Hello,

We sell small automation cells from a catalogue to laboratories and small packing shops. Our customers want a collaborative six-axis robot arm that can work at a bench with people and no fence. We expect to sell 200 a year.

It should carry 10 kg and reach 1101 mm from the turning axis of its base to the wrist centre. Every joint should manage 200°/s when nobody is near, and repeat within ±0.1 mm. The base must turn through 300° and the wrist must bend 80° either way. A touch anywhere from the upper arm outward must open our two-channel stop circuit within 10 ms and must not meet a hard edge. No gap between base and arm may admit a finger. We will assess the cell to ISO 10218 and ISO/TS 15066.

The arm bolts to our slotted tables with M10 slot nuts. Depending on the table, the slots are 140, 260 or 320 mm apart. Its foot may cover 420 mm square of table top; the connections may overhang at the rear. With everything needed to bolt it down it may weigh 80 kg. Customers' own tools fit ISO 9409-1-31.5. Please include a tool that picks up closed jars of up to 0.3 kg by their flat lids, 40 mm across. Tools also need 24 V at 2 A and compressed air near the wrist.

Our control cabinet stays separate. It runs six 200 V servo axes with 24 V brakes, and can feed the arm 1200 W on average. The arm works indoors and is wiped down daily.

We aim for a works cost of €16,000 without the cabinet. We assemble, mill, turn and paint in house. Around us are foundries for sand, gravity and die casting, forges, gear cutters, sheet metal and extrusion suppliers, plastics moulders, printing bureaus, rubber firms and electronics assemblers.

Kind regards,
Product management

# The design

### What 10 kg at full stretch asks of the joints

The links are 560 and 515 mm long, with a 25 mm offset at shoulder and elbow. Reach is 25 + 560 + √(515² + 25²) = 1101 mm.

The shoulder, A2, is the hard case. The load alone asks 98.1 N × 1.076 m = 106 N m with its centre at the wrist. Links, drives and skin bring the total to an estimated 286 N m. Light links therefore matter more than strong ones, and they also help the 80 kg and 1200 W limits.

| Axis | Needed, N m | Motor torque × ratio, before losses | Joint rating, N m | Motor speed at full joint speed |
|---|---|---|---|---|
| A1 | acceleration only | 3.2 × 80 × 41/34 = 309 | 118 | 4820 rpm at 300°/s |
| A2 | 306: the estimated 286, and 20 from a load 0.2 m beyond the wrist | 3.2 × 120 = 384 | 340 | 4500 rpm at 225°/s |
| A3 | 70 from a load 0.2 m beyond the wrist, plus the forearm's own weight | 1.9 × 81 = 154 | 116 | 4460 rpm at 330°/s |
| A4 | 20, load 0.2 m off axis | 0.48 × 50 × 45/25 = 43 | 25 | 5400 rpm at 360°/s |
| A5 | 20, load 0.2 m from axis | 0.32 × 101 = 32 | 23 | 6060 rpm at 360°/s |
| A6 | 7, load 70 mm off axis | 0.32 × 80 = 26 | 7.8 | 5770 rpm at 433°/s |

At A3 and A5 the reducer's housing turns round its fixed output, which adds 1 to the reducer's 80 or 100. The large motors may run at 6000 rpm and the small ones at 6500. The A2 brake holds 4 × 120 = 480 N m.

The common reducer of A2's size is rated 294 N m, 12 short of the 306. Its high-torque build has the same housing and bears 382. At 70% efficiency, lifting takes 306 / 120 / 0.7 = 3.6 N m from the motor and lowering 306 / 120 × 0.7 = 1.8, a root mean square of 2.9 of its 3.2. The motor therefore sets the joint's rating, at 340 N m.

### Feeling a touch before it hurts

| Way to sense | At the brief's limits | Result |
|---|---|---|
| Motor current | A 5% error on A2's 286 N m hides 14 N m, or 70 N at 0.2 m from the axis | too blunt near the shoulder |
| Thin capacitive skin | Senses early, but leaves a hard link behind it | no cushion |
| Air-filled pads with pressure sensors | A dent anywhere raises the pressure, and the pad keeps yielding while the arm brakes | chosen |

Sixteen pads cover most of the arm from the shoulder outward. Each has a 2 mm soft wall glued to a 1.5 mm stiff shell. Posts inside the wall end 3 mm above the shell, so a light touch dents the pad before they carry load. Two sensing channels in each pad open separate safety lines.

At 0.5 m/s, an 8 ms answer costs 4 mm of travel. At the wrist's 5.8 m/s (A1's 300°/s × 1.101 m) it costs 46 mm, more than most pads have. Full speed is therefore for an empty bench. Every cell gets a safety scanner that releases it, and the controller holds a safely monitored lower speed whenever someone is near; whether one resolver board on a single data line can vouch for that speed is to be checked.

Two pairs of magnets under each pad pull with 20 N a pair, and three pegs take side loads. The cheek and wrist pads have two more pairs.

### Reducers without slack

A planetary reducer with 3 arcmin of play would move the flange 0.00087 × 1190 = 1 mm. Strain wave reducers avoid this, and their crossed roller bearings also carry the links.

A1 and A4 need a hollow centre for the harness, so their motors stand beside the axis and drive through a spur pair. The pair sits ahead of the reducer, which divides its play. At A1, 0.14 mm of backlash becomes 0.14 / 30.75 / 80 × 1190 = 0.07 mm at the flange.

### Three forks, two ways to drive them

A2, A3 and A5 turn between two cheeks, with the reducer on one side and a support bearing on the other. At A2, the 105 mm motor fits on the axis and the harness passes beside its tail. At A3, a 130 mm motor on the axis would fill the trunnion through which the harness enters. It lies 177.5 mm away instead and drives a 12 mm belt. A5 has a 6 mm belt over 112.5 mm.

Each trunnion floats 0.15 mm all round until the support bearing has centred it on the reducer's axis. Then it is screwed down and the retaining compound cures in the gap.

End stops are hardened pins in polyurethane bushes. A2's peak, which the controller limits to 617 N m, gives 617 / 0.101 = 6.1 kN, shared between both cheeks. At the rear stop the loaded arm's weight adds up to 306 N m, which makes 9.1 kN. A4 turns past a full circle, so its stop is a dragged ring. A6 has no stop; the controller limits it.

### Hollow links at 200 a year

A billet for the link arm would be about 726 × 200 × 172 mm, or 67 kg of aluminium. Die casting can't form its closed hollows with plain steel cores. Sand casting can, with cheap patterns. It asks for 1° of draft, 2 mm of machining stock and openings for the cores. Those openings then serve assembly and are closed by caps and covers.

| Pieces | Material | Process and reason |
|---|---|---|
| Base, column, link arm, elbow housing, wrist body, swivel housing | aluminium A356, T6 | sand cast round cores, milled, painted |
| Pad walls | TPU, 88 Shore A | injection moulded: a dense, airtight wall |
| Pad shells, carriers, tool carrier, stem, shoulder guard, hose clamp | PA12 | laser sintered: many shapes, no moulds |
| Covers, base ring, pad housings | PC-ABS | injection moulded |
| Gears, pinions | 42CrMo4 | hobbed, hardened, seats ground |
| Driven pulleys | aluminium 7075-T6 | turned, grooved |
| Trunnions, cable tubes, A4 gear case | aluminium 6061-T6 | turned or milled |
| Tool flange | stainless steel 303 | turned, drilled |
| Mounting plate, stop arm, stop ring | steel S355 | laser cut, zinc plated |
| Motor plates | steel S235 | laser cut, one tab bent, zinc plated |
| Connector box | aluminium 6063-T6 | sawn extrusion |
| Small closing plates | aluminium 5052-H32 | laser cut |
| Gaskets | closed-cell foam | laser cut |

Motors, reducers, bearings, belts, seals, sockets and the suction cup are bought.

### Table, fingers and jars

The mounting plate is 370 mm square and 15 mm thick. Its twelve holes serve all three slot spacings. The round column foot runs about 4 mm inside the base ring, too close for a finger. It stays round at the front too. Cut back there for a lower arm, it would open the gap to about 24 mm and gain nothing: the arm's pads meet the ring at +25°, still 8 mm above the foot.

The jar tool is a 24 mm bellows cup rated 15 N, five times the weight of a 0.3 kg jar. It needs only one hose and no moving jaw.

### Wires through turning joints

Motor, data, supply and air connections are at the rear of the base. The harness rises through a 26 mm bore at A1 and climbs the cheeks opposite the gears and belts. It twists over 376 mm of free length at A4, where it passes a 16 mm bore. Inside the arm, only the A6 motor's own fine leads cross A5. Tool power and air come out under the wrist, in a notch of the pad. The vacuum hose and the cable to the last four pads pass the wrist outside the skin, so the full turns of A4 and A6 are to be tested with them. The hose ends at the table, where the cell supplies the ejector.

### Building and servicing it

1. Fit the A1 drive, bolt the base to its plate, then add ring and column.
2. Slide link arm and elbow housing into their forks and close each with bearing and trunnion. Fit and tension A3's belt.
3. Add the A4 drive, wrist body and swivel housing, then A5's belt.
4. Fit harness, boards and covers, then the tool, the carriers and the pads.

Pads pull off by hand. Belts are reached under screwed covers. A 6 mm gauge pin through neighbouring links resets A1, A2, A3 and A5.

### Check against the brief

| Target | Verdict |
|---|---|
| 1101 mm reach | met |
| 10 kg | met at A2, by estimate: at full stretch a load centred 0.2 m beyond the wrist asks 286 + 20 = 306 N m of A2's rated 340. The 34 N m left are for the pads still to come and for errors in the arm's own 180 N m. Not shown at A3: beyond the load's 70 N m its rated 116 leave 46 for the forearm's own weight, which has to be worked out before release |
| 200°/s | met by the ratios; the slowest joint makes 225°/s |
| ±0.1 mm | to be tested; A1's spur pair takes 0.07 mm of the 0.2 mm band |
| Base 300°, wrist ±80° | met: 340° and ±93°. The pads cost range: A2 stops at +22° and A3 at +143° |
| Touch felt, and no hard edge, from the upper arm outward | missed on the stem and cup, 226 mm beyond the last pad, on the link arm's hub, on the elbow housing's belly, on the swivel housing and in the seams. The bare castings need pads too, seams on one link overlapping edges, seams between turning links soft lips that just clear, and the stem a soft sleeve and a sprung mount that opens both channels; A5 has 13° to spare for this. None of the changes still asked for here is in the model that follows: pads, shoulder guards, stops and the proof of the monitored speed all hold up its release |
| Stop signal in 10 ms | to be tested; estimated 8 ms |
| ISO 10218, ISO/TS 15066 | to be tested: contact forces decide the speed beside people |
| No finger gap at the base | met round the foot, with about 4 mm; missed at both shoulder cheeks, where 19 mm remain under the pad: one is bare, and the other's guard ends 14° forward of upright, behind the lowered arm. Both cheeks need guards that reach as far round as the pad travels, but the pad's lower edge is straight: a round guard that clears its middle by 4 mm leaves about 30 mm at its rear corner, and a curved edge would strike the column when the arm lies right back. Edge, guards and A2's range have to be worked out together |
| 420 mm square | met, 370 mm; the connector box and its sockets overhang the plate by 70 mm at the rear |
| 80 kg | to be weighed: the budget is 66 kg, the 12 kg steel plate may bring it to 70 kg, and the pads and guards still to come add to that |
| Six 200 V axes with 24 V brakes | met: six 200 V motors, each with a 24 V brake. Whether your cabinet can read the arm's resolver board over RS-485 is still to be asked |
| 1200 W average | to be tested; the motors' ratings add up to 2950 W, so the duty cycle matters |
| Table slots, tool flange | met: plate holes 140, 260 and 320 mm apart, and a flange with a 31.5 mm bolt circle and 40 mm spigot; a customer's own tool replaces the carrier with its four pads, and the safety chain's end plug then moves from the last of these to the carrier under the notched wrist pad |
| Tool supply, 24 V at 2 A, and air | met at the wrist: of the 3 A supply, the pads' fuse allows them 0.75 A at most |
| Jars of 0.3 kg | to be tested on real lids, with the cell's ejector; the cup is not for 10 kg loads |
| Daily wiping | to be tested; gaskets, caps and coatings serve it |
| €16,000 | not costed; quotes for castings, moulds and drives have to be added up first; sand castings, sintered shells and laser-cut plates serve it, while thirteen pad-wall moulds, more for the added pads, A2's high-torque reducer and each cell's safety scanner work against it |

Some weak spots stay open. Several castings have heavy corners fed through thinner walls; they get chills, and the first ones are X-rayed. The base's oil chamber is leak tested. The wrist and arm pad moulds shut off at under 1° and will wear there first, so those faces need exchangeable inserts. The stop bushes are meant for peak drive torque, not for the arm's weight on top of it or a crash at full speed, and are renewed after one. Beside people that isn't enough: the stops must be worked out anew to catch the loaded arm at full speed, as ISO 10218 asks, and before its pads meet each other or the base ring; A1 has 20° to spare at either end for longer buffers. A2's forward stop acts only at +47°, while even the bare link arm would meet the base ring at about +36° and the column foot at about +40°.

design.py (build123d, millimetres) builds the pieces and their assembly, and ends with product, the parts list, where each made piece names the folder of its shop programs. Its other words: bodies: what moves as one, the first standing still; joins: how the copies of a body hold; joints: a tree, each at 0 in the pose drawn; stops: copies that meet at the end of a range; couples: gears, screws, belts and cables; followers: pushed along until they touch; order: each copy with the way it comes from, and how far; show: about six seconds of the product at work; stands: false if it is held, hung or bolted down; mounted: what a wall, door or bench holds; pushed: stays until it is moved on; yearly: how many are made in a year; spec: the ratings, loads, sizes and flows of such a product; drives: what moves each axis; tools: tool points with their payload; harnesses: wires and cables with their ends, holds and runs, cut to length. Part 1 of 4:

FILE: design.py
"""Six-axis arm, 10 kg and 1101 mm, in a skin of pressure-sensing air pads, with a suction tool.

Every link is drawn in a frame of its own: z along the link, y along the axes A2, A3 and A5, x toward its back.
Gears and belts lie in the +y cheeks, the harness and the support bearings in the -y cheeks.
"""
import math
from functools import cache
from types import SimpleNamespace as Sizes

from build123d import *


# ---------------------------------------------------------------- axes
SHOULDER_HEIGHT, SHOULDER_OFFSET, UPPER_ARM, ELBOW_OFFSET, FOREARM, HAND = 400, 25, 560, 25, 515, 90
POSE = {"A1": 14, "A2": -58.5, "A3": 99, "A4": 0, "A5": 50, "A6": 0}
# The bare arm's ranges and stops; but at A2 its casting meets the blue ring near +36 and the column's foot near +40, before the forward stop. With the skin on, a pad meets the blue ring at A2 +25, and pads meet each other at A3 +146 and at A5 96 either way.
# The controller's limits are then +22, +143 and 93; past them the first thing touched is a soft pad, which stops the arm.
LIMITS = {"A1": (-170, 170), "A2": (-190, 45), "A3": (-120, 156), "A4": (-185, 185), "A5": (-120, 120), "A6": (-350, 350)}

PLINTH, PLINTH_SIDE = 15, 370  # the plate between the arm and its table
COLUMN = Pos(0, 0, PLINTH)
BASE = COLUMN * Rot(0, 0, -POSE["A1"])
ARM = COLUMN * Pos(-SHOULDER_OFFSET, 0, SHOULDER_HEIGHT) * Rot(0, -90 - POSE["A2"], 0)
ELBOW = ARM * Pos(0, 0, UPPER_ARM) * Rot(0, -POSE["A3"], 0) * Pos(ELBOW_OFFSET, 0, 0)
WRIST = ELBOW * Rot(0, 0, POSE["A4"])
SWIVEL = WRIST * Pos(0, 0, FOREARM) * Rot(0, -POSE["A5"], 0)
FLANGE = SWIVEL * Rot(0, 0, POSE["A6"])

# A link seen from its six sides. On the two cheeks u runs along the link; v is x on the drive side and -x on the cable side.
DRIVE_SIDE, CABLE_SIDE = (Plane((0, 0, 0), (0, 0, 1), (0, way, 0)) for way in (1, -1))
BACK, BELLY = (Plane((0, 0, 0), (0, 0, 1), (way, 0, 0)) for way in (1, -1))
TOP, BOTTOM = (Plane((0, 0, 0), (1, 0, 0), (0, 0, way)) for way in (1, -1))

# ---------------------------------------------------------------- drives
# Reducers: z = 0 is the flange's seat, the output face looks up. Bolt circles are (circle, count, thread).
REDUCER = {
    "A1": Sizes(size=32, ratio=80, od=147, flange=11, body=115, depth=32.5, bolts=(132, 12, 5), out=25, out_d=97, out_bolts=(72, 12, 5),
                shaft=44, bore=36, in_d=54, in_bolts=(45, 6, 4), rated=118, grams=(3060, 900, 400)),
    "A2": Sizes(size=40, ratio=120, od=160, flange=10, body=127, depth=33, bolts=(144, 12, 6), out=24, out_d=100, out_bolts=(82, 8, 8),
                shaft=40, rated=382, grams=(3300, 1400, 500)),
    "A3": Sizes(size=32, ratio=80, od=138, flange=10, body=112, depth=35, bolts=(126, 12, 5), out=22, out_d=86, out_bolts=(70, 8, 6),
                shaft=40, in_bolts=(22, 4, 4), rated=118, grams=(2100, 800, 300)),
    "A4": Sizes(size=20, ratio=50, od=95, flange=8, body=74, depth=25.5, bolts=(84, 12, 3), out=19, out_d=56, out_bolts=(46, 8, 4),
                shaft=26, bore=21, in_d=34, in_bolts=(27.5, 6, 3), rated=25, grams=(938, 276, 120)),
    "A5": Sizes(size=20, ratio=100, od=85, flange=6, body=70, depth=12, bolts=(78, 8, 3), out=15, out_d=56, out_bolts=(47, 8, 3),
                shaft=25, in_bolts=(16, 3, 3), rated=28, grams=(450, 170, 70)),
    "A6": Sizes(size=14, ratio=80, od=74, flange=6, body=56, depth=20, bolts=(65, 8, 3), out=15, out_d=53, out_bolts=(47, 8, 3),
                shaft=20, rated=7.8, grams=(340, 130, 50)),
}
# Servomotors with brake and resolver, in the short builds that are made for robots: z = 0 is the flange's face, the shaft looks up.
# socket: its z on the +x flat, or None at the tail; the motor of A6 has flying leads there. end: the thread in the shaft's end, and the diameter and thickness of its washer.
MOTOR = {
    "1 kW": Sizes(side=80, corners=104, length=105, flange=8, pilot=70, bolts=(90, 4, 5), shaft=16, shaft_length=28, key=5, end=(5, 22, 3.5), socket=-36, torque=3.2, brake=4, grams=3100),
    "600 W": Sizes(side=60, corners=78, length=130, flange=8, pilot=50, bolts=(70, 4, 4), shaft=14, shaft_length=22, key=5, end=None, socket=None, torque=1.9, brake=2.4, grams=2000),
    "150 W": Sizes(side=38, corners=52, length=90, flange=5, pilot=30, bolts=(45, 4, 3), shaft=8, shaft_length=18, key=3, end=(3, 12, 2.5), socket=-44, torque=0.48, brake=0.6, grams=750),
    "100 W": Sizes(side=38, corners=52, length=75, flange=5, pilot=30, bolts=(45, 4, 3), shaft=8, shaft_length=12.5, key=3, end=None, socket=-44, torque=0.32, brake=0.4, grams=600),
}
WITH_LEADS = "100 W with leads"
MOTOR[WITH_LEADS] = MOTOR["100 W"]
SHAFT_SHOULDER, SHOULDER_STEP, HUB_STEP = 3, 2, 5  # where pinions and pulleys stop; how far the shoulder and a hub stand above the shaft
MOTOR_OF = {"A1": "1 kW", "A2": "1 kW", "A3": "600 W", "A4": "150 W", "A5": "100 W", "A6": WITH_LEADS}
# backlash: what the hob takes off each wheel's teeth. A pair stays free until its centres close by 0.19 (A1) or 0.16 (A4); seats and hardening take 0.13 at most.
SPUR = {"A1": Sizes(module=1.5, pinion=34, gear=41, width=11, backlash=0.07), "A4": Sizes(module=1, pinion=25, gear=45, width=6.5, backlash=0.06)}
BELT_PITCH, BELT_CORD = 5, 0.57  # HTD 5M; the pitch line lies this far outside the pulley
GROOVE = Sizes(depth=2.2, root=1.6, flank=6, tip=0.5)  # HTD 5M pulley: radii at root and tip, degrees of each flank
BELT_TOOTH = Sizes(high=2.06, tip=1.49, root=0.43)  # HTD 5M belt
BELT = {"A3": Sizes(length=475, width=12, teeth=24, level=101, slant=7, set_screw=4), "A5": Sizes(length=325, width=6, teeth=20, level=62, slant=0, set_screw=3)}
PLATE = {"A3": Sizes(t=4, radius=39, half=37, clamp=(50, 29), tab=56, high=18, screw=16, post=9), "A5": Sizes(t=3, radius=27, half=28, clamp=(34, 22.5), tab=46, high=12.5, screw=12, post=5)}
for stage in SPUR.values():
    stage.centres = stage.module * (stage.pinion + stage.gear) / 2
for stage in BELT.values():
    stage.centres, stage.radius = (stage.length - BELT_PITCH * stage.teeth) / 2, BELT_PITCH * stage.teeth / math.tau

# Forks, as distances from the middle plane: the hub's face, the cheek's inner face, the web's outer face, the rim, the cover.
# dowel: diameter and length of the two that take the place of screws where a trunnion carries a stop arm.
FORK = {
    "A2": Sizes(hub=70, gap=75, web=89, rim=94, cover=110, radius=86, bearing=(120, 136, 8), bolts=None, thread=5, screw=25, dowel=None),
    "A3": Sizes(hub=70, gap=75, web=87, rim=100, cover=114, radius=74, bearing=(50, 65, 7), bolts=(39, 8, 4), thread=4, screw=40, dowel=(6, 36), bore=28),
    "A5": Sizes(hub=41, gap=46, web=54, rim=60, cover=70, radius=46, bearing=(40, 52, 7), bolts=(32, 4, 3), thread=3, screw=25, dowel=None, bore=25),
}
PILOT, STOCK, DRAFT, PRINT, GASKET = 2, 2, 1, 25, 1  # depth of pilots, machining stock, degrees, length of core prints, gaskets as fitted
FOAM = 1.5  # gaskets as cut; fitted, they are squeezed by a third
BOND, END_PLAY = 0.025, 0.4  # play of the keyed hubs and thin bearing rings, which are set with removable retaining compound; room behind a support bearing
# A trunnion floats in its seat until the support bearing has centred it on the reducer's axis; then its screws are tightened, and the compound cures in the gap.
FLOAT = 0.3  # on the diameter
# End stops: hardened pins in polyurethane bushes, on a radius about the axis. They bear the drives' peak torque, and are renewed after a crash.
# finger: the width of what meets them; a second pin at A1, the link's root at A2 and A5, a steel arm at A3, the tab of a dragged ring at A4. A6 has none
STOP = {"A1": Sizes(radius=86, pin=10, seat=20, bush=18, high=20), "A2": Sizes(radius=101, pin=16, seat=14, bush=24, high=16, finger=108, zero=90),
        "A3": Sizes(radius=56, pin=16, seat=12, bush=24, high=10, finger=24, zero=0, t=8), "A4": Sizes(radius=62.5, pin=6, seat=12, bush=10, high=6, finger=10, t=5),
        "A5": Sizes(radius=56, pin=10, seat=8, bush=16, high=12, finger=44, zero=0)}
PIN_GRIP, OVERRUN = 0.02, 2  # the pins' holes are reamed this much under size; degrees from a limit to its stop
DRAG_RING, DRAG_LUG = (95.4, 103.4), (104.4, 111)  # inside and outside diameters of the A4 ring and of the wrist body's lug that drags it
DRAG_TRAVEL = round(LIMITS["A4"][1] + OVERRUN - 180 + 2 * math.degrees(math.asin(STOP["A4"].finger / DRAG_LUG[0])), 1)
# Mastering: at the angle "at", a gauge pin passes through one link into the next. At A4 and A6 a two-pin gauge bridges two holes
GAUGE_PIN, GAUGE_DEPTH = 6, 7
GAUGE = {"A1": Sizes(radius=90, angle=20, at=0), "A2": Sizes(radius=78, angle=180, at=-90), "A3": Sizes(radius=60, angle=0, at=90), "A5": Sizes(radius=34, angle=150, at=0)}
GAUGE_HOLE = {"gear case": 191, "wrist body": 222, "swivel housing": 57}  # along each link; the flange has its pin hole
# Each spur pair runs in a sealed chamber: A1 in 0.3 l of gear oil, ISO VG 150, A4 in 25 g of fluid grease, NLGI 00
TUBE_SEAL, O_RING, O_RING_ROOM = {"A1": (32, 42, 4), "A4": (20, 28, 4)}, 1.5, (2, 1.15)  # lip seals on the cable tubes; cord; width and depth of its recess
TUBE_NOSE = {"A1": (29, 5.5), "A4": (18, 3.5)}  # diameter and length of the cone that opens the lip, to DIN 3760
TUBE_HEAD = {"A1": 50, "A4": 32}  # the bore in the link that a cable tube's head is pressed into
# Each chamber reaches along its cable tube to the reducer's output face. The O-ring there lies against the outer wall of its recess
OUTPUT_RING = {axis: round(d + 2 * (O_RING_ROOM[0] - O_RING)) for axis, d in TUBE_HEAD.items()}
INPUT_END = 7  # a hollow reducer's input stands this far behind its body

# ---------------------------------------------------------------- links; outlines are two circles (u, v, radius) and their tangents
FOOT, FOOT_HEIGHT, FOOT_HOLES, BARREL, BASE_WALL, DECK = 208, 22, 178, 200, 6, 180
FOOT_LAND = Sizes(level=19, d=80, at=(99, 116))  # each corner is milled flat for its washer
FOOT_RELIEF = (112, 4)  # length and depth; the base stands on its corners and its heel
SHELF, SUMP = 114, 124  # the bulkhead's face for the A1 motor, and its top
DECK_THREAD = 10.5  # depth of the A1 reducer's threads, which stay blind above the oil chamber
OIL_PLUGS, OIL_PLUG = [(SUMP + 6, 0), (SUMP + 26, 0)], 10  # drain and filler on the drive side, M10 x 1
BOX_HALF, BOX_LOW, BOX_TOP, BOX_BEVEL, BOX_SEAM, BOX_END = 80, 40, 170, 22, 143, 226
BASE_OPENING, BOTTOM_REBATE = ((0, 0, 80), (56, 0, 61.5)), 4  # the rebate round it holds a gasket
RING_IN, RING_OUT, RING_LOW, RING_TOP, RING_LUG, RING_BOLTS = 117, 146, 229, 256, 168, (176, 4)
SKIRT, SKIRT_LOW, SKIRT_TOP, SADDLE = 114, 203, 250, 254
SKIRT_BEVEL, APRON_LOW = (13, 16), 230  # width and height of the bevel under the skirt; lower edge of the covers
RING_WELL, RING_SHELF = 97, SKIRT_LOW - 2  # radius of the well and height of its edge
SHOULDER = (SHOULDER_HEIGHT, -SHOULDER_OFFSET)
COLUMN_CHEEK = ((*SHOULDER, 84), (302, -6, 66.5))
A3_MOTOR = (UPPER_ARM - BELT["A3"].centres * math.cos(math.radians(BELT["A3"].slant)), BELT["A3"].centres * math.sin(math.radians(BELT["A3"].slant)))
A3_MOTOR_TURN = 27  # its flats lie along the two slopes of the fork's throat
ARM_CHEEK = ((UPPER_ARM, 0, 80), (384, 15, 58))
A5_MOTOR = (FOREARM - BELT["A5"].centres, 0)
WRIST_CHEEK = ((FOREARM, 0, 46), (A5_MOTOR[0] + 0.5, 0, 39))
RIM = 10  # land for a cover's gasket and screws
ARM_WALL = 5.5
LEDGE_CORED = 7.5  # the link arm's core reaches this far up the throat's front slope, and leaves the ledge at its toe one wall thick
# Rows: z, x from, x to, half width in y, fullness
ARM_BODY = [(20, -58, 66, 66, 3.4), (125, -56, 72, 61, 3), (230, -55, 76, 62, 3), (335, -52, 78, 80, 3.4), (440, -50, 80, 84, 4)]
WRIST_BODY = [(198, -53, 53, 53, 2), (239, -50, 50, 50, 2.2), (280, -47, 47, 48, 2.8), (321, -47, 47, 52, 3.4), (362, -47, 47, 56, 4), (403, -47, 47, 57, 4.5), (443, -47, 47, 57, 4.5)]
NECK, NECK_END, A4_SEAT, THROAT, A6_SEAT = (-62, 50, 52), 149, 198, 441, 64
CASE_SCREWS = [(x, y) for x in (38, -50) for y in (40, -40)]
CASE_DOWELS = [(-36, 44), (25, -45.5)]
CAP = {"large": 85, "small": 60}  # sealing caps over assembly openings, 7 deep
LEAD_THROUGH, GROMMET_BORE = 14, {"large": 3.4, "small": 3}  # a cap's hole passes the pads' plugs; a slit grommet then shuts it round the cable
ARM_HATCH, NECK_HATCH = (104, 0, 58), (105, -16, NECK[2])  # u, v and face of the openings to the plugs and ties of A2 and A4
WRIST_SKIRT = 204.5  # the wrist body's rear edge, which keeps the dragged ring in place

# ---------------------------------------------------------------- skin
SEAM, PAD_EDGE, PAD_FOOT = 5, 5, (8, 15)  # gap between two pads, their rounded edges; diameter and length of the feet on their linings
HULL, SHELL, SHELL_RIM, GLUE = 2, 1.5, 5, 0.1  # a pad's soft wall; the wall of the shell under it, the rim where the two are glued, and the glue
POST, POST_GAP = (6, 1.2), 3  # width and web of the cross-shaped posts inside the soft wall, and how far they end above the shell
SHOULDER_SKIN = [(72, -86, 100, 96, 2.6), (143, -87, 103, 97, 2.6), (214, -85, 105, 96, 2.6)]
SHOULDER_LINING = [(60, -64, 78, 70, 3), (230, -62, 83, 70, 3)]
ARM_SKIN = [(221, -82, 102, 94, 2.6), (321, -77, 100, 104, 2.9), (421, -74, 95, 108, 3.3)]
ARM_LINING = [(211, -61, 82, 68, 3), (341, -57, 83, 86, 3.4), (471, -54, 84, 88, 4)]
CHEEK_SKIN, CHEEK_SKIN_Y, CHEEK_EDGE = ((UPPER_ARM, 0, 106), (364, 11, 75)), (77, 142), 40
CAP_SKIN, CAP_HALF, CAP_END = (81, 101), 71, 108
ELBOW_SKIN_BACK = CAP_SKIN[1] - ELBOW_OFFSET  # in line with the cap's, so that both clear the fork's throat
ELBOW_SKIN = [(124, -73, ELBOW_SKIN_BACK, 72, 3.6, 10), (207, -73, ELBOW_SKIN_BACK, 72, 3.6)]  # its rear edge slants
FOREARM_SKIN = [(217, -80, 80, 78, 3.2), (305, -80, 80, 84, 3.2)]
WRIST_SKIN, WRIST_NOSE, WRIST_SLOT = ((311, 79, 85), (FOREARM, 72, 92)), 3.6, 39  # z, half height, half width; fullness; half the slot
SCOOP = [(398, 30, 8), (439, 32, 9), (480, 36, 9), (521, 39, 9), (562, 26, 7)]  # z, half height, depth
OUTLET_NOTCH = (358, 35)  # how far it reaches along the belly and past its middle
FLANGE_SKIN, COLLAR_SKIN, TOOL_LINING = (64, 77, 143, 6), (100, 149, 246, 28), 43  # radius, from, to, edge; the inner radius of both
FLANGE_SEAM, COLLAR_SEAM, RING_SEAM = 42, -72, 7  # where the halves part, in degrees; the gap, which passes the hose
TOOL_TUBE, TOOL_END, STEM, STEM_END, CUP_BLOCK, CUP = 72, 240, 18, 408, (40, 40), (24, 24)
CARRIER, TRAY, BOARD = (52, 20, 6), (54, 34, 8), (50, 30, 1)  # pad carrier, electronics housing, pad board
MAGNET, MAGNETS, CARRIER_SCREWS = 10, [(-19, 0), (19, 0)], [(-10, 0), (10, 0)]  # each pair of magnets pulls with 20 N
PEG, PEGS = 3, [(-10, 7), (10, 7), (10, -7)]  # they locate a pad and take its side loads
CARRIER_BOARD, CARRIER_FLOOR, CONTACTS, CONTACT_PITCH = (11, 20, 1), 1.5, (8, 5.4), 2.54
COVER_MAGNETS = {"cheek": ([(395, 42), (585, -40)], FORK["A3"].cover + 2), "wrist": ([(386, 13), (535, -18)], FORK["A5"].cover + 2)}  # points and height
CLAMP_PLATE, CLAMP_SCREWS = (308, -10), [(u, v) for u in (29, -35) for v in (13, -13)]

# ---------------------------------------------------------------- standard sizes
PITCH = {3: 0.5, 4: 0.7, 5: 0.8, 6: 1, 8: 1.25, 10: 1.5, 12: 1, 16: 0.75}
CLEAR = {3: 3.4, 4: 4.5, 5: 5.5, 6: 6.6, 8: 9, 10: 11}
CAP_HEAD = {3: 5.5, 4: 7, 5: 8.5, 6: 10, 8: 13, 10: 16}  # ISO 4762
HEX_KEY = {3: 2.5, 4: 3, 5: 4, 6: 5, 8: 6, 10: 8}
SUNK_HEAD = 2.24  # ISO 10642, over the thread
DRILL_POINT = 140


# ================================================================ shapes that many pieces share
def rod(d, z0, z1, at=(0, 0)):
    return Solid.make_cylinder(d / 2, z1 - z0, Plane((at[0], at[1], z0)))


def turned(profile, at=(0, 0)):
    """A closed profile of (diameter, z), revolved."""
    return Solid.revolve(Face(Wire.make_polygon([(d / 2, 0, z) for d, z in profile])), 360, Axis.Z).moved(Pos(at[0], at[1], 0))


def prism(corners, z0, z1, r=0):
    face = Face(Wire.make_polygon([(x, y, z0) for x, y in corners]))
    return Solid.extrude(face.fillet_2d(r, face.vertices()) if r else face, (0, 0, z1 - z0))


def block(x0, x1, y0, y1, z0, z1, r=0):
    return prism([(x0, y0), (x1, y0), (x1, y1), (x0, y1)], z0, z1, r)


def oblong(sides, z0, z1, r=0, more=0):
    x, y = ((side + more) / 2 for side in sides[:2])
    return block(-x, x, -y, y, z0, z1, r)


def square(side, z0, z1, r=0):
    return oblong((side, side), z0, z1, r)


def polar(r, angle, at=(0, 0)):
    return at[0] + r * math.cos(math.radians(angle)), at[1] + r * math.sin(math.radians(angle))


def circle_of(bolts, at=(0, 0), turn=0):
    """The points of a bolt circle, which straddles the axes."""
    return [polar(bolts[0] / 2, turn + 360 * (k + 0.5) / bolts[1], at) for k in range(bolts[1])]


def hexagon(flats, z0, z1):
    return prism([polar(flats / math.sqrt(3), 60 * k) for k in range(6)], z0, z1)


def grown(outline, by):
    return tuple((u, v, r + by) for u, v, r in outline)


def flipped(points):
    """Points or circles of the drive side, as the cable side sees them."""
    return tuple((p[0], -p[1], *p[2:]) for p in points)


def tangents(outline):
    """The direction from the first circle to the second, and the angle from it to where the tangents touch."""
    a, b = outline
    return math.degrees(math.atan2(b[1] - a[1], b[0] - a[0])), math.degrees(math.acos((a[2] - b[2]) / math.dist(a[:2], b[:2])))


def outline_face(outline, z):
    (a, b), (way, spread) = outline, tangents(outline)
    on = lambda c, angle: Vector(*polar(c[2], way + angle, c), z)
    return Face(Wire([Edge.make_three_point_arc(on(a, spread), on(a, 180), on(a, -spread)), Edge.make_line(on(a, -spread), on(b, -spread)),
                      Edge.make_three_point_arc(on(b, -spread), on(b, 0), on(b, spread)), Edge.make_line(on(b, spread), on(a, spread))]))


def rounded(solid, low=0, high=0):
    """Rounds the edges of the lowest and of the highest face."""
    for radius, end in ((low, 0), (high, -1)):
        if radius > 0:
            solid = solid.fillet(radius, solid.faces().filter_by(GeomType.PLANE).sort_by(Axis.Z)[end].outer_wire().edges())
    return solid


def slab(outline, z0, z1, edge=0):
    return rounded(Solid.extrude(outline_face(outline, z0), (0, 0, z1 - z0)), high=edge)


def cheeks(outline, half):
    """An outline drawn through a link from cheek to cheek, with draft from the middle plane."""
    middle = outline_face(grown(outline, half * math.tan(math.radians(DRAFT))), 0)
    one = Solid.extrude_taper(middle, (0, 0, half), DRAFT)
    return one.fuse(one.mirror(Plane.XY)).moved(DRIVE_SIDE.location)


def ridged(x0, x1, half, z0, z1):
    """Gives the faces at x0 and x1 their draft from the middle plane."""
    rise = half * math.tan(math.radians(1.5 * DRAFT))
    return prism([(x0, -half), (x1, -half), (x1 + rise, 0), (x1, half), (x0, half), (x0 - rise, 0)], z0, z1)


def drum(radius, half, at=(0, 0)):
    """A hub across a link, with draft from the middle plane."""
    middle = 2 * (radius + half * math.tan(math.radians(DRAFT)))
    return turned([(0, -half), (2 * radius, -half), (middle, 0), (2 * radius, half), (0, half)], at).moved(DRIVE_SIDE.location)


def root(axis, start, end):
    """The block beside a hub that meets the buffers, with draft from the middle plane."""
    half, wide = FORK[axis].hub + STOCK - 0.5, STOP[axis].finger / 2
    more = half * math.tan(math.radians(DRAFT))
    one = Solid.extrude_taper(block(start, end + more, -wide - more, wide + more, -1, 0, 3 + more).faces().sort_by(Axis.Z)[-1], (0, 0, half), DRAFT)
    return one.fuse(one.mirror(Plane.XY)).moved(DRIVE_SIDE.location)


def section(z, x0, x1, half, fullness, slant=0):
    """A smooth outline across z; fullness 2 is an ellipse, 5 nearly square."""
    points = []
    for k in range(24):
        c, s = polar(1, 15 * k + 179)
        r = (abs(c) ** fullness + abs(s) ** fullness) ** (-1 / fullness)
        x = (x0 + x1) / 2 + (x1 - x0) / 2 * r * c
        points.append(Vector(x, half * r * s, z - x * math.tan(math.radians(slant))))
    loop = Edge.make_spline(points, periodic=True, parameters=list(range(25)))
    return Wire([loop.trim(0, 0.5), loop.trim(0.5, 1)])


def lofted(rows, inset=0, ends=0, edges=(0, 0)):
    """A body through rows, set in at its sides and at its ends, with the edges of its two ends rounded."""
    def wire(row, along=0, further=0):
        z, x0, x1, half, *rest = row
        return section(z + along, x0 + inset + further, x1 - inset - further, half - inset - further, *rest)
    stretches = [[wire(rows[0], ends + edges[0]), *map(wire, rows[1:-1]), wire(rows[-1], -ends - edges[1])]]
    lids = []
    for row, way, r in ((rows[0], 1, edges[0]), (rows[-1], -1, edges[1])):
        lids.append(Face(wire(row, way * ends, r * 0.6)))
        if r:
            stretches.append([wire(row, way * (ends + r * along), r * further) for along, further in ((0, 0.6), (0.42, 0.16), (1, 0))][::way])
    sides = [f for wires in stretches for f in Solid.make_loft(wires).faces() if f.geom_type != GeomType.PLANE]
    return Solid(Shell(sides + lids))


def on(place, *solids):
    """Solids drawn on a side of a link, or at a place, in the link's own frame."""
    return [s.moved(place.location if isinstance(place, Plane) else place) for s in solids]


def largest(shape):
    return max(shape.solids(), key=lambda s: s.volume)


def less(solid, *tools):
    for tool in tools:
        solid = largest(solid.cut(tool))
    return solid


# ================================================================ machined features, seen from the tool; the programs are made from the same lists
def facing(z, u0, u1, v0, v1):
    return Sizes(kind="face", floor=z, top=z + STOCK, area=(u0, u1, v0, v1))


def pocket(outline, top, floor, band=None):
    """band: the width that is left to cut inside the outline, where the middle is cored."""
    return Sizes(kind="pocket", outline=outline, top=top, floor=floor, band=band, lead=0, fit=False)


def bore(d, top, floor, at=(0, 0), cored=0, fit=False, lead=0.5):
    """A fit is H7 and has a lead-in. The boring head goes to 100; larger ones are finished by a light circular pass, and gauged."""
    return Sizes(kind="pocket", outline=((*at, d / 2),) * 2, top=top, floor=floor, band=(d - cored) / 2 if cored else None, lead=lead * fit, fit=fit)


def back_face(d, top, depth, through, at=(0, 0)):
    """A recess on the far side of a wall, cut through the wall's bore, or from beside the wall if it has none."""
    return Sizes(kind="back", d=d, top=top, floor=top - depth, through=through, at=at)


def round_over(outline, top, radius):
    return Sizes(kind="round", outline=outline, top=top, floor=top - radius)


def grooves(flank, count, top, floor):
    """flank gives, for an offset, the points from the root outward, each with the radius of the arc that leads to it: below zero if clockwise."""
    return Sizes(kind="grooves", flank=flank, count=count, top=top, floor=floor)


def drilled(kind):
    return lambda points, d, top, depth, fine=0, countersink=0: Sizes(kind=kind, points=list(points), d=d, top=top, floor=top - depth, fine=fine, countersink=countersink)


holes, taps, reams, sinks = (drilled(kind) for kind in ("hole", "tap", "ream", "sink"))


def pilot_hole(cut):
    """Diameter and end of the drilled hole under a thread or a reamed seat."""
    if cut.kind == "tap":
        pitch = cut.fine or PITCH[cut.d]
        return cut.d - pitch, cut.floor - 3 * pitch
    return (cut.d - 0.2, cut.floor - 1) if cut.kind == "ream" else (cut.d, cut.floor)


def removed(cut):
    if cut.kind == "face":
        return [block(*cut.area, cut.floor, cut.top + 10)]
    if cut.kind == "back":
        return [rod(cut.d, cut.floor, cut.top, cut.at)]
    if cut.kind == "round":
        r = cut.top - cut.floor
        rim = less(slab(grown(cut.outline, r + 2), cut.floor - 1, cut.top), slab(cut.outline, cut.floor - 2, cut.top + 1))
        return [less(slab(grown(cut.outline, r + 1), cut.floor - 0.5, cut.top + 1), rim.fillet(r, rim.faces().sort_by(Axis.Z)[-1].inner_wires()[0].edges()))]
    if cut.kind == "grooves":
        with BuildLine(mode=Mode.PRIVATE) as groove:
            for (a, _), (b, r) in zip(cut.flank(0), cut.flank(0)[1:]):
                RadiusArc(a, b, -r) if r else Line(a, b)
            Polyline(b, (b[0] + 2, b[1]), (b[0] + 2, 0))
            mirror(about=Plane.XZ)
        one = Solid.extrude(Face(groove.wire()), (0, 0, cut.top - cut.floor))
        return [one.moved(Pos(0, 0, cut.floor) * Rot(0, 0, 360 * k / cut.count)) for k in range(cut.count)]
    if cut.kind == "pocket":
        a, b = cut.outline
        if a != b:
            return [slab(cut.outline, cut.floor, cut.top)]
        if not cut.lead:
            return [rod(2 * a[2], cut.floor, cut.top, a)]
        return [turned([(0, cut.floor), (2 * a[2], cut.floor), (2 * a[2], cut.top - cut.lead), (2 * (a[2] + cut.lead), cut.top), (0, cut.top)], a)]
    if cut.kind == "sink":
        return [rod(cut.d, cut.floor, cut.top, p) for p in cut.points]
    d, end = pilot_hole(cut)
    step = [(d, cut.floor), (cut.d, cut.floor)] if d < cut.d else []
    mouth = [(cut.d, cut.top - (cut.countersink - cut.d) / 2), (cut.countersink, cut.top)] if cut.countersink else [(cut.d, cut.top)]
    return [turned([(0, end - d / 2 / math.tan(math.radians(DRILL_POINT / 2))), (d, end), *step, *mouth, (0, cut.top)], p) for p in cut.points]


def machine(setups):
    """Takes the cuts of each set-up off the part being built."""
    for side, cuts in setups:
        for kinds in (("face", "round"), ("pocket", "back", "sink", "grooves"), ("hole", "tap", "ream")):
            if chips := [solid for cut in cuts if cut.kind in kinds for solid in removed(cut)]:
                add(on(side, *chips), mode=Mode.SUBTRACT)


def reducer_seat(axis, z, thread_depth=None):
    r = REDUCER[axis]
    return [bore(r.body, z, z - min(r.depth + 1, 18), cored=r.body - 2 * STOCK, fit=True), taps(circle_of(r.bolts), r.bolts[2], z, thread_depth or max(2.4 * r.bolts[2], r.flange + 1))]


def o_ring_recess(pilot, z, at=(0, 0)):
    return bore(pilot + 2 * O_RING_ROOM[0], z, z - O_RING_ROOM[1], at, cored=pilot - 2)


def tube_seat(axis, z, depth, cored=0):
    """The recess for the O-ring on a hollow reducer's output face, and in its floor the bore for the cable tube."""
    d, floor = TUBE_HEAD[axis], z - O_RING_ROOM[1]
    return [bore(d + 2 * O_RING_ROOM[0], z, floor, cored=cored), bore(d, floor, z - depth, cored=cored, fit=True)]


def cap_seat(u, v, z):
    return bore(CAP["small"], z + STOCK, z - 12, (u, v), cored=CAP["small"] - 2 * STOCK)


def seat_level(axis):
    """Where a fork's reducer seats in its hub."""
    return FORK[axis].gap + PILOT - REDUCER[axis].out


def trunnion_dowels(axis):
    return circle_of(FORK[axis].bolts)[1::4] if FORK[axis].dowel else []


def trunnion_screws(axis):
    if not FORK[axis].bolts:
        return [polar(52.5, way + off) for way in (90, 180, 270) for off in (-14, 14)]
    return [p for p in circle_of(FORK[axis].bolts) if p not in trunnion_dowels(axis)]


def gauge_point(axis, at=(0, 0)):
    return polar(GAUGE[axis].radius, GAUGE[axis].angle, at)


def hub_cuts(axis):
    """Both faces of the link that turns inside a fork, about its axis."""
    f, r, g, z = FORK[axis], REDUCER[axis], GAUGE[axis], seat_level(axis)
    face, seat = facing(f.hub, -f.radius - 2, f.radius + 6, -f.radius - 2, f.radius + 2), f.hub - PILOT
    drive = [face, bore(r.od + 1, f.hub, z, cored=r.body - 2 * STOCK), *reducer_seat(axis, z)]
    cable = [face, bore(f.bearing[0] + FLOAT, f.hub, seat), taps(trunnion_screws(axis), f.thread, seat, {"A2": 13, "A3": 12, "A5": 8.5}[axis]),
             reams([polar(g.radius, g.angle - g.at - STOP[axis].zero)], GAUGE_PIN, f.hub, GAUGE_DEPTH)]
    if f.dowel:
        cable.append(reams(trunnion_dowels(axis), f.dowel[0] - PIN_GRIP, seat, 11))
    return drive, cable + ([bore(f.bore, seat, f.hub - 22)] if f.bolts else [])


def cover_screws(outline, count):
    """Screws round a cheek's rim, symmetric about its long axis."""
    (a, b), (way, spread) = grown(outline, -RIM / 2), tangents(outline)
    first, second, between = {8: ((95, 152), (42,), True), 9: ((115, 180), (40, 88), True)}[count]
    points = [polar(c[2], way + s * angle, c) for c, angles in ((a, first), (b, second)) for angle in angles for s in ((1, -1) if angle < 180 else (1,))]
    middle = [(p + q) / 2 for p, q in zip(a, b)]
    return points + [polar(middle[2], way + s * spread, middle) for s in (1, -1) if between]


def cheek_relief(axis, at):
    """Part of a fork's core: it sets the drive cheek back from the turning reducer, and leaves a boss with stock for the pilot."""
    f, r = FORK[axis], REDUCER[axis]
    add(on(DRIVE_SIDE, rod(r.body + 8, f.gap - 1, f.gap + 2, at)))
    add(on(DRIVE_SIDE, rod(r.out_d + 8, f.gap - STOCK, f.gap + 3, at)), mode=Mode.SUBTRACT)


def cheek_cuts(axis, outline, screws):
    """Both cheeks of a fork. The reducer's pilot and the boss round it are cut from behind, in one set-up with its screw holes."""
    f, r = FORK[axis], REDUCER[axis]
    through, sides = r.out_bolts[0] - CAP_HEAD[r.out_bolts[2]] - 1, []
    for shape, points in ((outline, screws), (flipped(outline), flipped(screws))):
        sides.append([pocket(grown(shape, 3), f.rim + STOCK, f.rim, band=RIM + 8), pocket(grown(shape, -RIM), f.rim, f.web), taps(points, 4, f.rim, 9)])
    at, far = outline[0][:2], flipped(outline)[0][:2]
    sides[0] += [bore(through, f.web, f.gap - STOCK - 1, at), back_face(r.out_d + 10, f.gap, STOCK + 1, through, at), back_face(r.out_d, f.gap + PILOT, PILOT + 1, through, at),
                 holes(circle_of(r.out_bolts, at), CLEAR[r.out_bolts[2]], f.web, f.web - f.gap)]
    sides[1] += [bore(f.bearing[1] - 5, f.web, f.gap - 1, far, cored=f.bearing[1] - 10), bore(f.bearing[1] + BOND, f.web, bearing_level(axis) - END_PLAY, far, cored=f.bearing[1] - 5, fit=True),
                 reams([gauge_point(axis, far)], GAUGE_PIN, f.web, f.web - f.gap + 1)]
    return sides


def bearing_level(axis):
    return max(FORK[axis].web - FORK[axis].bearing[2] - 3 * (axis == "A2"), FORK[axis].gap + 2)


def stop_points(axis, at=(0, 0)):
    """The two pins in a cable cheek, or on the A4 gear case."""
    s = STOP[axis]
    beside = math.degrees(math.asin((s.finger + s.bush) / 2 / s.radius))
    if axis == "A4":
        return [polar(s.radius, 180 + way * (DRAG_TRAVEL + beside)) for way in (-1, 1)]
    return [polar(s.radius, s.zero + limit + way * (OVERRUN + beside), at) for limit, way in zip(LIMITS[axis], (-1, 1))]


def stop_seats(axis, points, top):
    return reams(points, STOP[axis].pin - PIN_GRIP, top, STOP[axis].seat + 1)


# Pad carriers: u, v, height of the seat, turn
SEAT = {"shoulder": (158, 9, 63.5, 0), "arm": (252, 10, 69, 90), "cheek": (500, 7, FORK["A3"].cover, 0), "cap": (62, 0, 50, 0),
        "elbow": (173.5, 0, 50, 90), "forearm": (261, 0, 50, 0), "wrist": (392, 0, 48, 0), "flange": (109, 0, TOOL_TUBE / 2, 0), "collar": (198, 0, TOOL_TUBE / 2, 0)}
SEAT_BOSS, SEAT_WALL = ((-18, 0, 13), (18, 0, 13)), 6  # the boss under a carrier; the wall that is left for its threads where it is cored


def seat_place(name, side):
    u, v, z, turn = SEAT[name]
    return side.location * Pos(u, -v if side is CABLE_SIDE else v, z) * Rot(0, 0, turn)


def seat_boss(name, side):
    return on(seat_place(name, side), Solid.extrude_taper(outline_face(SEAT_BOSS, -8), (0, 0, 9.5), 8))


def seat_hollow(name, side):
    """Part of a core: it follows a boss from inside, and keeps the wall even."""
    return on(seat_place(name, side), Solid.extrude_taper(outline_face(grown(SEAT_BOSS, -3.5), -SEAT_WALL - 9), (0, 0, 9), 15))


def seat_cuts(name, side):
    u, v, z, turn = SEAT[name]
    at = (u, -v if side is CABLE_SIDE else v)
    return [pocket(tuple((*polar(way * 20, turn, at), 14) for way in (1, -1)), z + 4, z), taps([polar(x, turn, at) for x, _ in CARRIER_SCREWS], 3, z, 11.5 if name in ("shoulder", "arm") else 9.5)]


# ================================================================ castings: each gives its outer body with stock, and its cores with their prints
def box_outline(inset=0):
    """The connector box seen from behind: u is height."""
    low, top, half, bevel = BOX_LOW + inset, BOX_TOP - inset, BOX_HALF - inset, BOX_BEVEL - 0.6 * inset
    side = [(low, half - bevel), (low + 1.6 * bevel, half), (top - bevel, half), (top, half - bevel)]
    return [*flipped(side), *side[::-1]]


BOX_SCREWS = [(u, way * v) for u, v in ((BOX_LOW + 38, BOX_HALF - 8), (BOX_TOP - 8, BOX_HALF - BOX_BEVEL - 3)) for way in (1, -1)]
FOOT_BOLTS = [(x * FOOT_HOLES / 2, y * FOOT_HOLES / 2) for x in (1, -1) for y in (1, -1)]
FOOT_PINS = [(-66, -94), (66, 94)]
BOTTOM_SCREWS = [polar(c[2] + 7.5, way * angle, c) for c, angles in zip(BASE_OPENING, ((80, 146), (40,))) for angle in angles for way in (1, -1)]
A1_TIE_POST, EARTH_SCREW = (24, 52), (24, -54)  # under the bulkhead
COLUMN_EARTH = (296, -36)  # in the cable cheek
COLUMN_SCREWS = [polar(c[2] - RIM / 2, angle, c) for c, angles in zip(COLUMN_CHEEK, ((58, -112), (128, -128))) for angle in angles]
ARM_SCREWS, WRIST_SCREWS = cover_screws(ARM_CHEEK, 8), cover_screws(WRIST_CHEEK, 9)
A1_STOP, A2_STOPS = STOP["A1"].radius, stop_points("A2", flipped([SHOULDER])[0])
TIE_PIN, FLOOR_PIN, SHOULDER_PIN, ELBOW_PIN = (6, 40), (2.5, -53), (66, 0), (-10, -46)  # the harness is tied to pins in the column's floor and in the hubs of A2 and A3
# Harness clips in the cable cheeks, and for the pads' cable on the wrist body's belly: the bundle's place, its direction, the clip's size
CLIP = {"column": (306, 10, 0, 14), "arm": (452, -8, 0, 11), "wrist": (450, 0, 0, 4), "belly": (392, 34, 90, 3)}
CLIP_BOSS = ((398, 0, 14), (398, CLIP["belly"][1], 12))
NECK_MOUNT = (214, 51.5)  # place and height of a tie mount's flat on the wrist body's belly
# The plate on the wrist body's belly that carries the tool's socket and air outlet, and shuts the window to the plugs and ties inside
OUTLET_PLATE, OUTLET_THICK, TOOL_SOCKET, AIR_OUTLET = ((296, 0, 29), (334, 0, 29)), 3, (323, 0), (342, 0)
OUTLET_WINDOW, OUTLET_REBATE = grown(OUTLET_PLATE, -11), 3.5
OUTLET_SCREWS = [polar(c[2] - 4, way * angle, c) for c, angle in zip(OUTLET_PLATE, (120, 60)) for way in (1, -1)]


def clip_screw(name):
    u, v, turn, size = CLIP[name]
    return polar(size / 2 + 8, turn - 90, (u, v))


@cache
def base_casting():
    with BuildPart() as body:
        with BuildSketch(Plane.XZ):
            with Locations((0, (FOOT_HEIGHT - STOCK) / 2)):
                Rectangle(FOOT + 3.6, FOOT_HEIGHT + STOCK + 3.6)
        extrude(amount=FOOT / 2, both=True, taper=DRAFT)
        fillet([e for e in body.edges() if abs(e.center().Y) > FOOT / 2 - 1 and e.length < 2 * FOOT_HEIGHT], 14)
        add(turned([(0, 0), (BARREL + 5, 0), (BARREL + 5, FOOT_HEIGHT + 3), (BARREL, FOOT_HEIGHT + 9), (BARREL, DECK + STOCK), (0, DECK + STOCK)]))
        add(rod(156, -STOCK + 0.5, BOX_LOW + 34, BASE_OPENING[1]))  # heel round the motor
        add([*on(BACK, prism(box_outline(), 0, BOX_SEAM + STOCK, 8), ridged(BOX_LOW, BOX_TOP, BOX_HALF - BOX_BEVEL - 4, 0, BOX_SEAM + STOCK))])
    motor = (SPUR["A1"].centres, 0)
    with BuildPart() as core:
        add(rounded(rod(BARREL - 2 * BASE_WALL, FOOT_HEIGHT - 6, SHELF - STOCK), 5, 5))
        add(slab(BASE_OPENING, -PRINT, BOX_LOW + 20))
        add(on(BACK, prism(box_outline(BASE_WALL + 1), 10, BOX_SEAM - 14, 5), prism(box_outline(15), 20, BOX_SEAM + PRINT, 5)))
        add(rod(BARREL, SHELF - STOCK, DECK), mode=Mode.SUBTRACT)
        add([rounded(rod(BARREL - 2 * BASE_WALL, SUMP, DECK - 16), 3, 5), rod(REDUCER["A1"].body - 2 * STOCK, DECK - 30, DECK + PRINT)])  # oil chamber
        add([*(rod(12, SUMP - 1, SUMP + 5, p) for p in (*circle_of(MOTOR["1 kW"].bolts, motor), *flipped((A1_TIE_POST, EARTH_SCREW)))),
             rod(STOP["A1"].pin + 2 * BASE_WALL, DECK - 30, DECK, (-A1_STOP, 0)), rod(TUBE_SEAL["A1"][1] + 6, SUMP - 1, SUMP + STOCK)], mode=Mode.SUBTRACT)  # bosses keep its holes blind, and give the seal's seat its stock
        add([rod(MOTOR["1 kW"].pilot - 10, SHELF - 10, SUMP + 10, motor), rod(TUBE_SEAL["A1"][0] - STOCK, SHELF - 10, SUMP + 10)])
    return body.part, core.solids()


def base_cuts():
    m, at, (tube, seal, wide) = MOTOR["1 kW"], (SPUR["A1"].centres, 0), TUBE_SEAL["A1"]
    side, end = FOOT / 2 - 6, FOOT_RELIEF[0] / 2 - 12
    reliefs = [pocket(tuple((*polar(way * end, turn + 90, polar(side, turn)), 12) for way in (1, -1)), 0, -FOOT_RELIEF[1]) for turn in (90, 180, 270)]
    lands = [back_face(FOOT_LAND.d, -FOOT_LAND.level, 6, None, (x * FOOT_LAND.at[0], y * FOOT_LAND.at[1])) for x in (1, -1) for y in (1, -1)]
    return [(BOTTOM, [facing(0, -110, 136, -110, 110), *reliefs, *lands, pocket(grown(BASE_OPENING, 12), 0, -5, band=14), pocket(grown(BASE_OPENING, BOTTOM_REBATE), -5, -5 - GASKET, band=6),
                      holes(FOOT_BOLTS, 11, 0, FOOT_HEIGHT + 3), *(reams([p], d, 0, 12) for p, d in zip(flipped(FOOT_PINS), (8.03, 8.2))), taps(BOTTOM_SCREWS, 4, -5, 8),
                      bore(m.corners + 3, STOCK - SHELF, -SHELF, at, cored=m.pilot - 12), bore(m.pilot, -SHELF, -SHELF - 3, at, cored=m.pilot - 10, fit=True, lead=0), o_ring_recess(m.pilot, -SHELF, at),
                      bore(tube + 2, STOCK - SHELF, -SUMP + wide - 1, cored=tube - STOCK, fit=True, lead=0),  # bored with the motor's seat; the reducer's seat is centred on it
                      taps(circle_of(m.bolts, at), 5, -SHELF, 9), taps([A1_TIE_POST, EARTH_SCREW], 4, STOCK - SHELF, 8.5)]),
            (TOP, [facing(DECK, -113, 102, -102, 102), *reducer_seat("A1", DECK, DECK_THREAD), o_ring_recess(REDUCER["A1"].body, DECK), taps(circle_of(RING_BOLTS), 4, DECK, 9),
                   bore(seal + 9, SUMP + STOCK, SUMP, cored=tube - STOCK), bore(seal, SUMP, SUMP - wide, cored=tube - STOCK, fit=True),
                   stop_seats("A1", [(-A1_STOP, 0)], DECK), reams([gauge_point("A1")], GAUGE_PIN, DECK, GAUGE_DEPTH)]),
            (BACK, [facing(BOX_SEAM, BOX_LOW - 2, BOX_TOP + 2, -BOX_HALF - 2, BOX_HALF + 2), taps(BOX_SCREWS, 5, BOX_SEAM, 16)]),
            (DRIVE_SIDE, [taps(OIL_PLUGS, OIL_PLUG, BARREL / 2, BASE_WALL + 5, fine=1)])]


def column_foot(i=0):
    sole = SKIRT - SKIRT_BEVEL[0]
    outline = [(sole, SKIRT_LOW - STOCK), (sole, SKIRT_LOW), (SKIRT, SKIRT_LOW + SKIRT_BEVEL[1]), (SKIRT, SKIRT_TOP), (SKIRT - 5, SKIRT_TOP + 14), (68, 330)]
    return turned([(0, outline[0][1]), *((2 * (r - i), z) for r, z in outline), (0, outline[-1][1])])


@cache
def column_casting():
    f, floor = FORK["A2"], DECK + REDUCER["A1"].out
    with BuildPart() as body:
        add(column_foot())
        add(block(-120, 120, 0.5 - f.rim, f.rim - 0.5, 0, 500), mode=Mode.INTERSECT)  # the covers' aprons make it round again
        add(cheeks(COLUMN_CHEEK, f.rim + STOCK))
    with BuildPart() as core:
        add(on(DRIVE_SIDE, block(SADDLE, 510, -135, 122, -56, 56, 4)))  # saddle; the padded arm at its lowest passes over the foot
        add(on(BACK, block(282, 510, -f.gap, f.gap, -135, 122, 4)))  # fork
        cheek_relief("A2", SHOULDER)
        add([rod(90, floor + 12 + STOCK, SADDLE - 12), rod(CAP["large"] - 2 * STOCK, SADDLE - 15, SADDLE + 10)])
        add(block(-90, 68, -80, 80, floor + 15, SADDLE - 9, 34))
        add([block(-32, 14, -84, -63, floor + 17, 276, 6), block(-30, 12, -f.rim - 5, -70, 252, 277, 6)])  # way for the harness
        for side, outline in ((DRIVE_SIDE, COLUMN_CHEEK), (CABLE_SIDE, flipped(COLUMN_CHEEK))):
            add(on(side, slab(grown(outline, -RIM - STOCK), f.web + STOCK, f.rim + PRINT)))
        add(on(CABLE_SIDE, rod(f.bearing[1] - 10, 0, f.rim, flipped([SHOULDER])[0])))
    return body.part, core.solids()

def column_cuts():
    r, f, floor = REDUCER["A1"], FORK["A2"], DECK + REDUCER["A1"].out
    drive, cable = cheek_cuts("A2", COLUMN_CHEEK, COLUMN_SCREWS)
    return [(Plane((0, 0, 0), (0, 1, 0), (0, 0, -1)),
             [facing(-SKIRT_LOW, -105, 105, -105, 105), bore(r.out_d, -SKIRT_LOW, -floor, fit=True), *tube_seat("A1", -floor, 15), back_face(84, -floor - 12, 3, TUBE_HEAD["A1"]),
              back_face(CAP["large"], 10 - SADDLE, 11, TUBE_HEAD["A1"]), holes(circle_of(r.out_bolts), 5.5, -floor, 15), reams([(0, A1_STOP)], STOP["A1"].pin - PIN_GRIP, -SKIRT_LOW, 24),
              reams([FLOOR_PIN[::-1]], TIE_PIN[0] - PIN_GRIP, -SKIRT_LOW, 19), reams([gauge_point("A1")[::-1]], GAUGE_PIN, -SKIRT_LOW, SADDLE - SKIRT_LOW + 2)]),
            (DRIVE_SIDE, drive + [stop_seats("A2", flipped(A2_STOPS), f.web)]),
            (CABLE_SIDE, cable + [stop_seats("A2", A2_STOPS, f.web), taps([clip_screw("column"), COLUMN_EARTH], 4, f.web, 8)])]


def throat(inset=0, cored=0):
    """The room in the link arm's fork: its floor follows the padded elbow at both ends of its travel. cored shortens the front slope, for the core behind it."""
    front, rear = math.radians(180 - LIMITS["A3"][1]), math.radians(180 + LIMITS["A3"][0])
    belly, back = 52.5 + inset, CAP_SKIN[1] + 3 + inset
    down = (belly * math.cos(rear) + back * math.cos(front)) / math.sin(front + rear)
    ridge = (UPPER_ARM - down, (belly - down * math.sin(front)) / math.cos(front))
    toe = polar(-(101 + inset - cored), math.degrees(front), ridge)
    return [ridge, toe, (toe[0] + 2, -125), (UPPER_ARM + 115, -125), (UPPER_ARM + 115, 125), (ridge[0] - (125 - ridge[1]) / math.tan(rear), 125)]


@cache
def link_arm_casting():
    f, r = FORK["A3"], REDUCER["A2"]
    with BuildPart() as body:
        add(lofted(ARM_BODY))
        add(drum(FORK["A2"].radius, FORK["A2"].hub + STOCK))
        add(root("A2", 40, 84))
        add(on(BELLY, rod(CAP["small"] + 12, 44, ARM_HATCH[2], ARM_HATCH)))
        add(cheeks(ARM_CHEEK, f.rim + STOCK))
        add([boss for name in ("shoulder", "arm") for side in (DRIVE_SIDE, CABLE_SIDE) for boss in seat_boss(name, side)])
    with BuildPart() as core:
        add(less(lofted(ARM_BODY, ARM_WALL, ends=30), *on(DRIVE_SIDE, prism(throat(ARM_WALL, LEDGE_CORED), -120, 120, 8), rod(2 * FORK["A2"].radius + 8, 33, 120), rod(150, -120, -54))))
        add([room for name in ("shoulder", "arm") for side in (DRIVE_SIDE, CABLE_SIDE) for room in seat_hollow(name, side)])
        add(on(DRIVE_SIDE, rounded(rod(2 * FORK["A2"].radius - 12, -57, 36), 5, 5), rod(r.body - 2 * STOCK, 0, 60), rod(r.od - 3, seat_level("A2") + STOCK, f.hub + PRINT)))
        add(on(CABLE_SIDE, square(86, 40, f.hub + PRINT, 14), block(20, 57, -22, 22, 41, f.hub + PRINT, 8)))  # for the A2 motor and the harness
        add(on(BELLY, rod(CAP["small"], 30, ARM_HATCH[2] + 1, ARM_HATCH), rod(CAP["small"] + 14, ARM_HATCH[2], ARM_HATCH[2] + PRINT, ARM_HATCH)))
        add(on(DRIVE_SIDE.location * Pos(*A3_MOTOR) * Rot(0, 0, A3_MOTOR_TURN), square(65, -f.rim, f.rim, 9)))
        for side, outline in ((DRIVE_SIDE, ARM_CHEEK), (CABLE_SIDE, flipped(ARM_CHEEK))):
            add(on(side, slab(grown(outline, -RIM - STOCK), f.web + STOCK, f.rim + PRINT)))
        add(on(CABLE_SIDE, rod(f.bearing[1] - 10, 0, f.rim, (UPPER_ARM, 0))))
        add(on(DRIVE_SIDE, prism(throat(), -f.gap, f.gap, 8)))
        cheek_relief("A3", (UPPER_ARM, 0))
    return body.part, core.solids()


def plate_place(axis):
    """The sliding motor plate on its web: x points at the driven pulley."""
    return Pos(*(A3_MOTOR if axis == "A3" else A5_MOTOR), FORK[axis].web) * Rot(0, 0, -BELT[axis].slant)


def plate_cuts(axis):
    p, web = PLATE[axis], FORK[axis].web
    at = lambda x, y: tuple((plate_place(axis) * Pos(x, y)).position)[:2]
    return [taps([at(p.clamp[0], way * p.clamp[1]) for way in (1, -1)], 4, web, p.screw - p.t + 2), reams([at(p.tab + 2 * p.t + 12, 0)], 6, web, p.post)]


def link_arm_cuts():
    (drive, cable), (hub_drive, hub_cable) = cheek_cuts("A3", ARM_CHEEK, ARM_SCREWS), hub_cuts("A2")
    seats = lambda side: seat_cuts("shoulder", side) + seat_cuts("arm", side)
    return [(DRIVE_SIDE, hub_drive + drive + plate_cuts("A3") + seats(DRIVE_SIDE)),
            (CABLE_SIDE, hub_cable + cable + seats(CABLE_SIDE) + [taps([clip_screw("arm")], 4, FORK["A3"].web, 7.5), stop_seats("A3", stop_points("A3", (UPPER_ARM, 0)), FORK["A3"].web),
                                                                  reams([SHOULDER_PIN], TIE_PIN[0] - PIN_GRIP, FORK["A2"].hub, 16)])]


ELBOW_BACK = 62  # flat round the rear cap


@cache
def elbow_housing_casting():
    f, r, at = FORK["A3"], REDUCER["A3"], (0, -ELBOW_OFFSET)
    with BuildPart() as body:
        add(drum(f.radius, f.hub + STOCK, at))
        add(block(NECK[0], NECK[1] + 1.5, -NECK[2], NECK[2], 0, NECK_END + STOCK, 20))
        add(ridged(NECK[0], NECK[1] + 1.5, NECK[2] - 20, 0, NECK_END + STOCK))
    with BuildPart() as core:
        add(on(DRIVE_SIDE, rounded(rod(2 * f.radius - 10, -58, 38, at), 5, 5)))
        add(block(-120, 120, -100, 100, -100, 9 - ELBOW_BACK), mode=Mode.SUBTRACT)
        add(on(DRIVE_SIDE, rod(r.body + 4, 17, 37.5, at), rod(r.body - 2 * STOCK, 25, 60, at), rod(r.od - 3, seat_level("A3") + STOCK, f.hub + PRINT, at)))
        add([block(NECK[0] + 5, NECK[1] - 6, 5 - NECK[2], NECK[2] - 5, 72, NECK_END - 16, 15), block(NECK[0] + 6, 38, -46, 36, 10, 80, 15)])
        add([rod(84, 100, NECK_END + PRINT), block(NECK[0] + 5.5, 0, -23, 23, 101, NECK_END + PRINT, 6)])
        add([rod(CAP["small"] - 5, -f.radius, 0, (-ELBOW_OFFSET, 0)), block(-70, 20, -48, 48, -f.radius - PRINT, -ELBOW_BACK - STOCK)])
        add(on(DRIVE_SIDE, rod(CAP["small"] - 2 * STOCK, 30, NECK_HATCH[2] + 10, NECK_HATCH)))
    return body.part, core.solids()


def elbow_housing_cuts():
    drive, cable = hub_cuts("A3")
    about = lambda side: Plane((-ELBOW_OFFSET, 0, 0), side.x_dir, side.z_dir)
    return [(about(DRIVE_SIDE), drive + [cap_seat(NECK_HATCH[0], NECK_HATCH[1] + ELBOW_OFFSET, NECK_HATCH[2])]),
            (about(CABLE_SIDE), cable + [reams([ELBOW_PIN], TIE_PIN[0] - PIN_GRIP, FORK["A3"].hub, 15)]),
            (TOP, [facing(NECK_END, -65, 55, -55, 55), taps(CASE_SCREWS, 6, NECK_END, 15), reams(CASE_DOWELS, 5, NECK_END, 7)]),
            (BOTTOM, [bore(CAP["small"], ELBOW_BACK + STOCK, ELBOW_BACK - 5, (-ELBOW_OFFSET, 0), cored=CAP["small"] - 5)]), (BACK, seat_cuts("cap", BACK))]


@cache
def wrist_body_casting():
    f, floor = FORK["A5"], A4_SEAT + REDUCER["A4"].out
    boss = lambda side, outline: on(side, slab(outline, 36, 52).intersect(*on(BACK.location.inverse(), ridged(-49.5, 49.5, 48, 260, 440))).solid())
    lug = rod(DRAG_LUG[1], A4_SEAT + 1, floor).intersect(block(49, 60, -STOP["A4"].finger / 2, STOP["A4"].finger / 2, 0, floor)).solid()
    with BuildPart() as body:
        add(less(lofted(WRIST_BODY, ends=1), square(150, 0, WRIST_SKIRT)))
        add([cheeks(WRIST_CHEEK, f.rim + STOCK), lug])
        add([*seat_boss("forearm", DRIVE_SIDE), *seat_boss("forearm", CABLE_SIDE), *(boss(side, ((376, 0, 18), (408, 0, 18)))[0] for side in (BACK, BELLY))])
        add(boss(BELLY, OUTLET_PLATE))
        add(boss(BELLY, CLIP_BOSS))
    with BuildPart() as core:
        add(less(lofted(WRIST_BODY, 5.5), block(-80, 80, -80, 80, 0, floor + 10 + STOCK), block(-80, 80, -80, 80, THROAT - 12, 500)))
        add([rod(REDUCER["A4"].od + 3, A4_SEAT - PRINT, floor - 4), rod(28, floor - 10, floor + 20), rod(CAP["small"] - 4, 400, 460), *on(BELLY, slab(OUTLET_WINDOW, 25, 50 + PRINT))])
        add(on(DRIVE_SIDE.location * Pos(*A5_MOTOR), square(43, -f.rim, f.rim, 7)))
        for side in (DRIVE_SIDE, CABLE_SIDE):
            add(on(side, slab(grown(WRIST_CHEEK, -RIM - STOCK), f.web + STOCK, f.rim + PRINT)))
        add(on(CABLE_SIDE, rod(f.bearing[1] - 10, 0, f.rim, (FOREARM, 0))))
        add(on(BACK, block(THROAT, FOREARM + 70, -f.gap, f.gap, -70, 70, 4)))
        cheek_relief("A5", (FOREARM, 0))
    return body.part, core.solids()


def wrist_body_cuts():
    r, web, floor = REDUCER["A4"], FORK["A5"].web, A4_SEAT + REDUCER["A4"].out
    drive, cable = cheek_cuts("A5", WRIST_CHEEK, WRIST_SCREWS)
    flat, stops, carrier = SEAT["wrist"][2], stop_seats("A5", stop_points("A5", (FOREARM, 0)), web), seat_cuts("wrist", BACK)[1]
    return [(DRIVE_SIDE, drive + plate_cuts("A5") + seat_cuts("forearm", DRIVE_SIDE) + [stops]),
            (CABLE_SIDE, cable + seat_cuts("forearm", CABLE_SIDE) + [taps([clip_screw("wrist")], 4, web, 10), stops]),
            (BOTTOM, [bore(DRAG_LUG[0], -A4_SEAT, 0.5 - WRIST_SKIRT, cored=r.od), bore(r.body + 3, 4 - floor, PILOT - floor, cored=28), bore(r.out_d, PILOT - floor, -floor, cored=28, fit=True),
                      *tube_seat("A4", -floor, 13, cored=28), back_face(55, -floor - 10, 3, TUBE_HEAD["A4"]), holes(circle_of(r.out_bolts), 4.5, -floor, 12)]),
            (TOP, [bore(CAP["small"], THROAT, THROAT - 7, cored=CAP["small"] - 4)]),
            (BACK, [facing(flat, 350, 434, -26, 26), carrier, reams([(GAUGE_HOLE["wrist body"], 0)], GAUGE_PIN, 53, GAUGE_DEPTH + 2)]),
            (BELLY, [pocket(grown(OUTLET_PLATE, 2), flat + 3, flat), pocket(((376, 0, 21), (410, 0, 21)), flat + 3, flat), pocket(grown(OUTLET_WINDOW, OUTLET_REBATE), flat, flat - GASKET, band=6),
                     pocket(grown(CLIP_BOSS, 2), flat + 3, flat), taps([clip_screw("belly")], 4, flat, 11), carrier, taps(OUTLET_SCREWS, 3, flat, 6), bore(18, NECK_MOUNT[1] + 3, NECK_MOUNT[1], (NECK_MOUNT[0], 0))])]
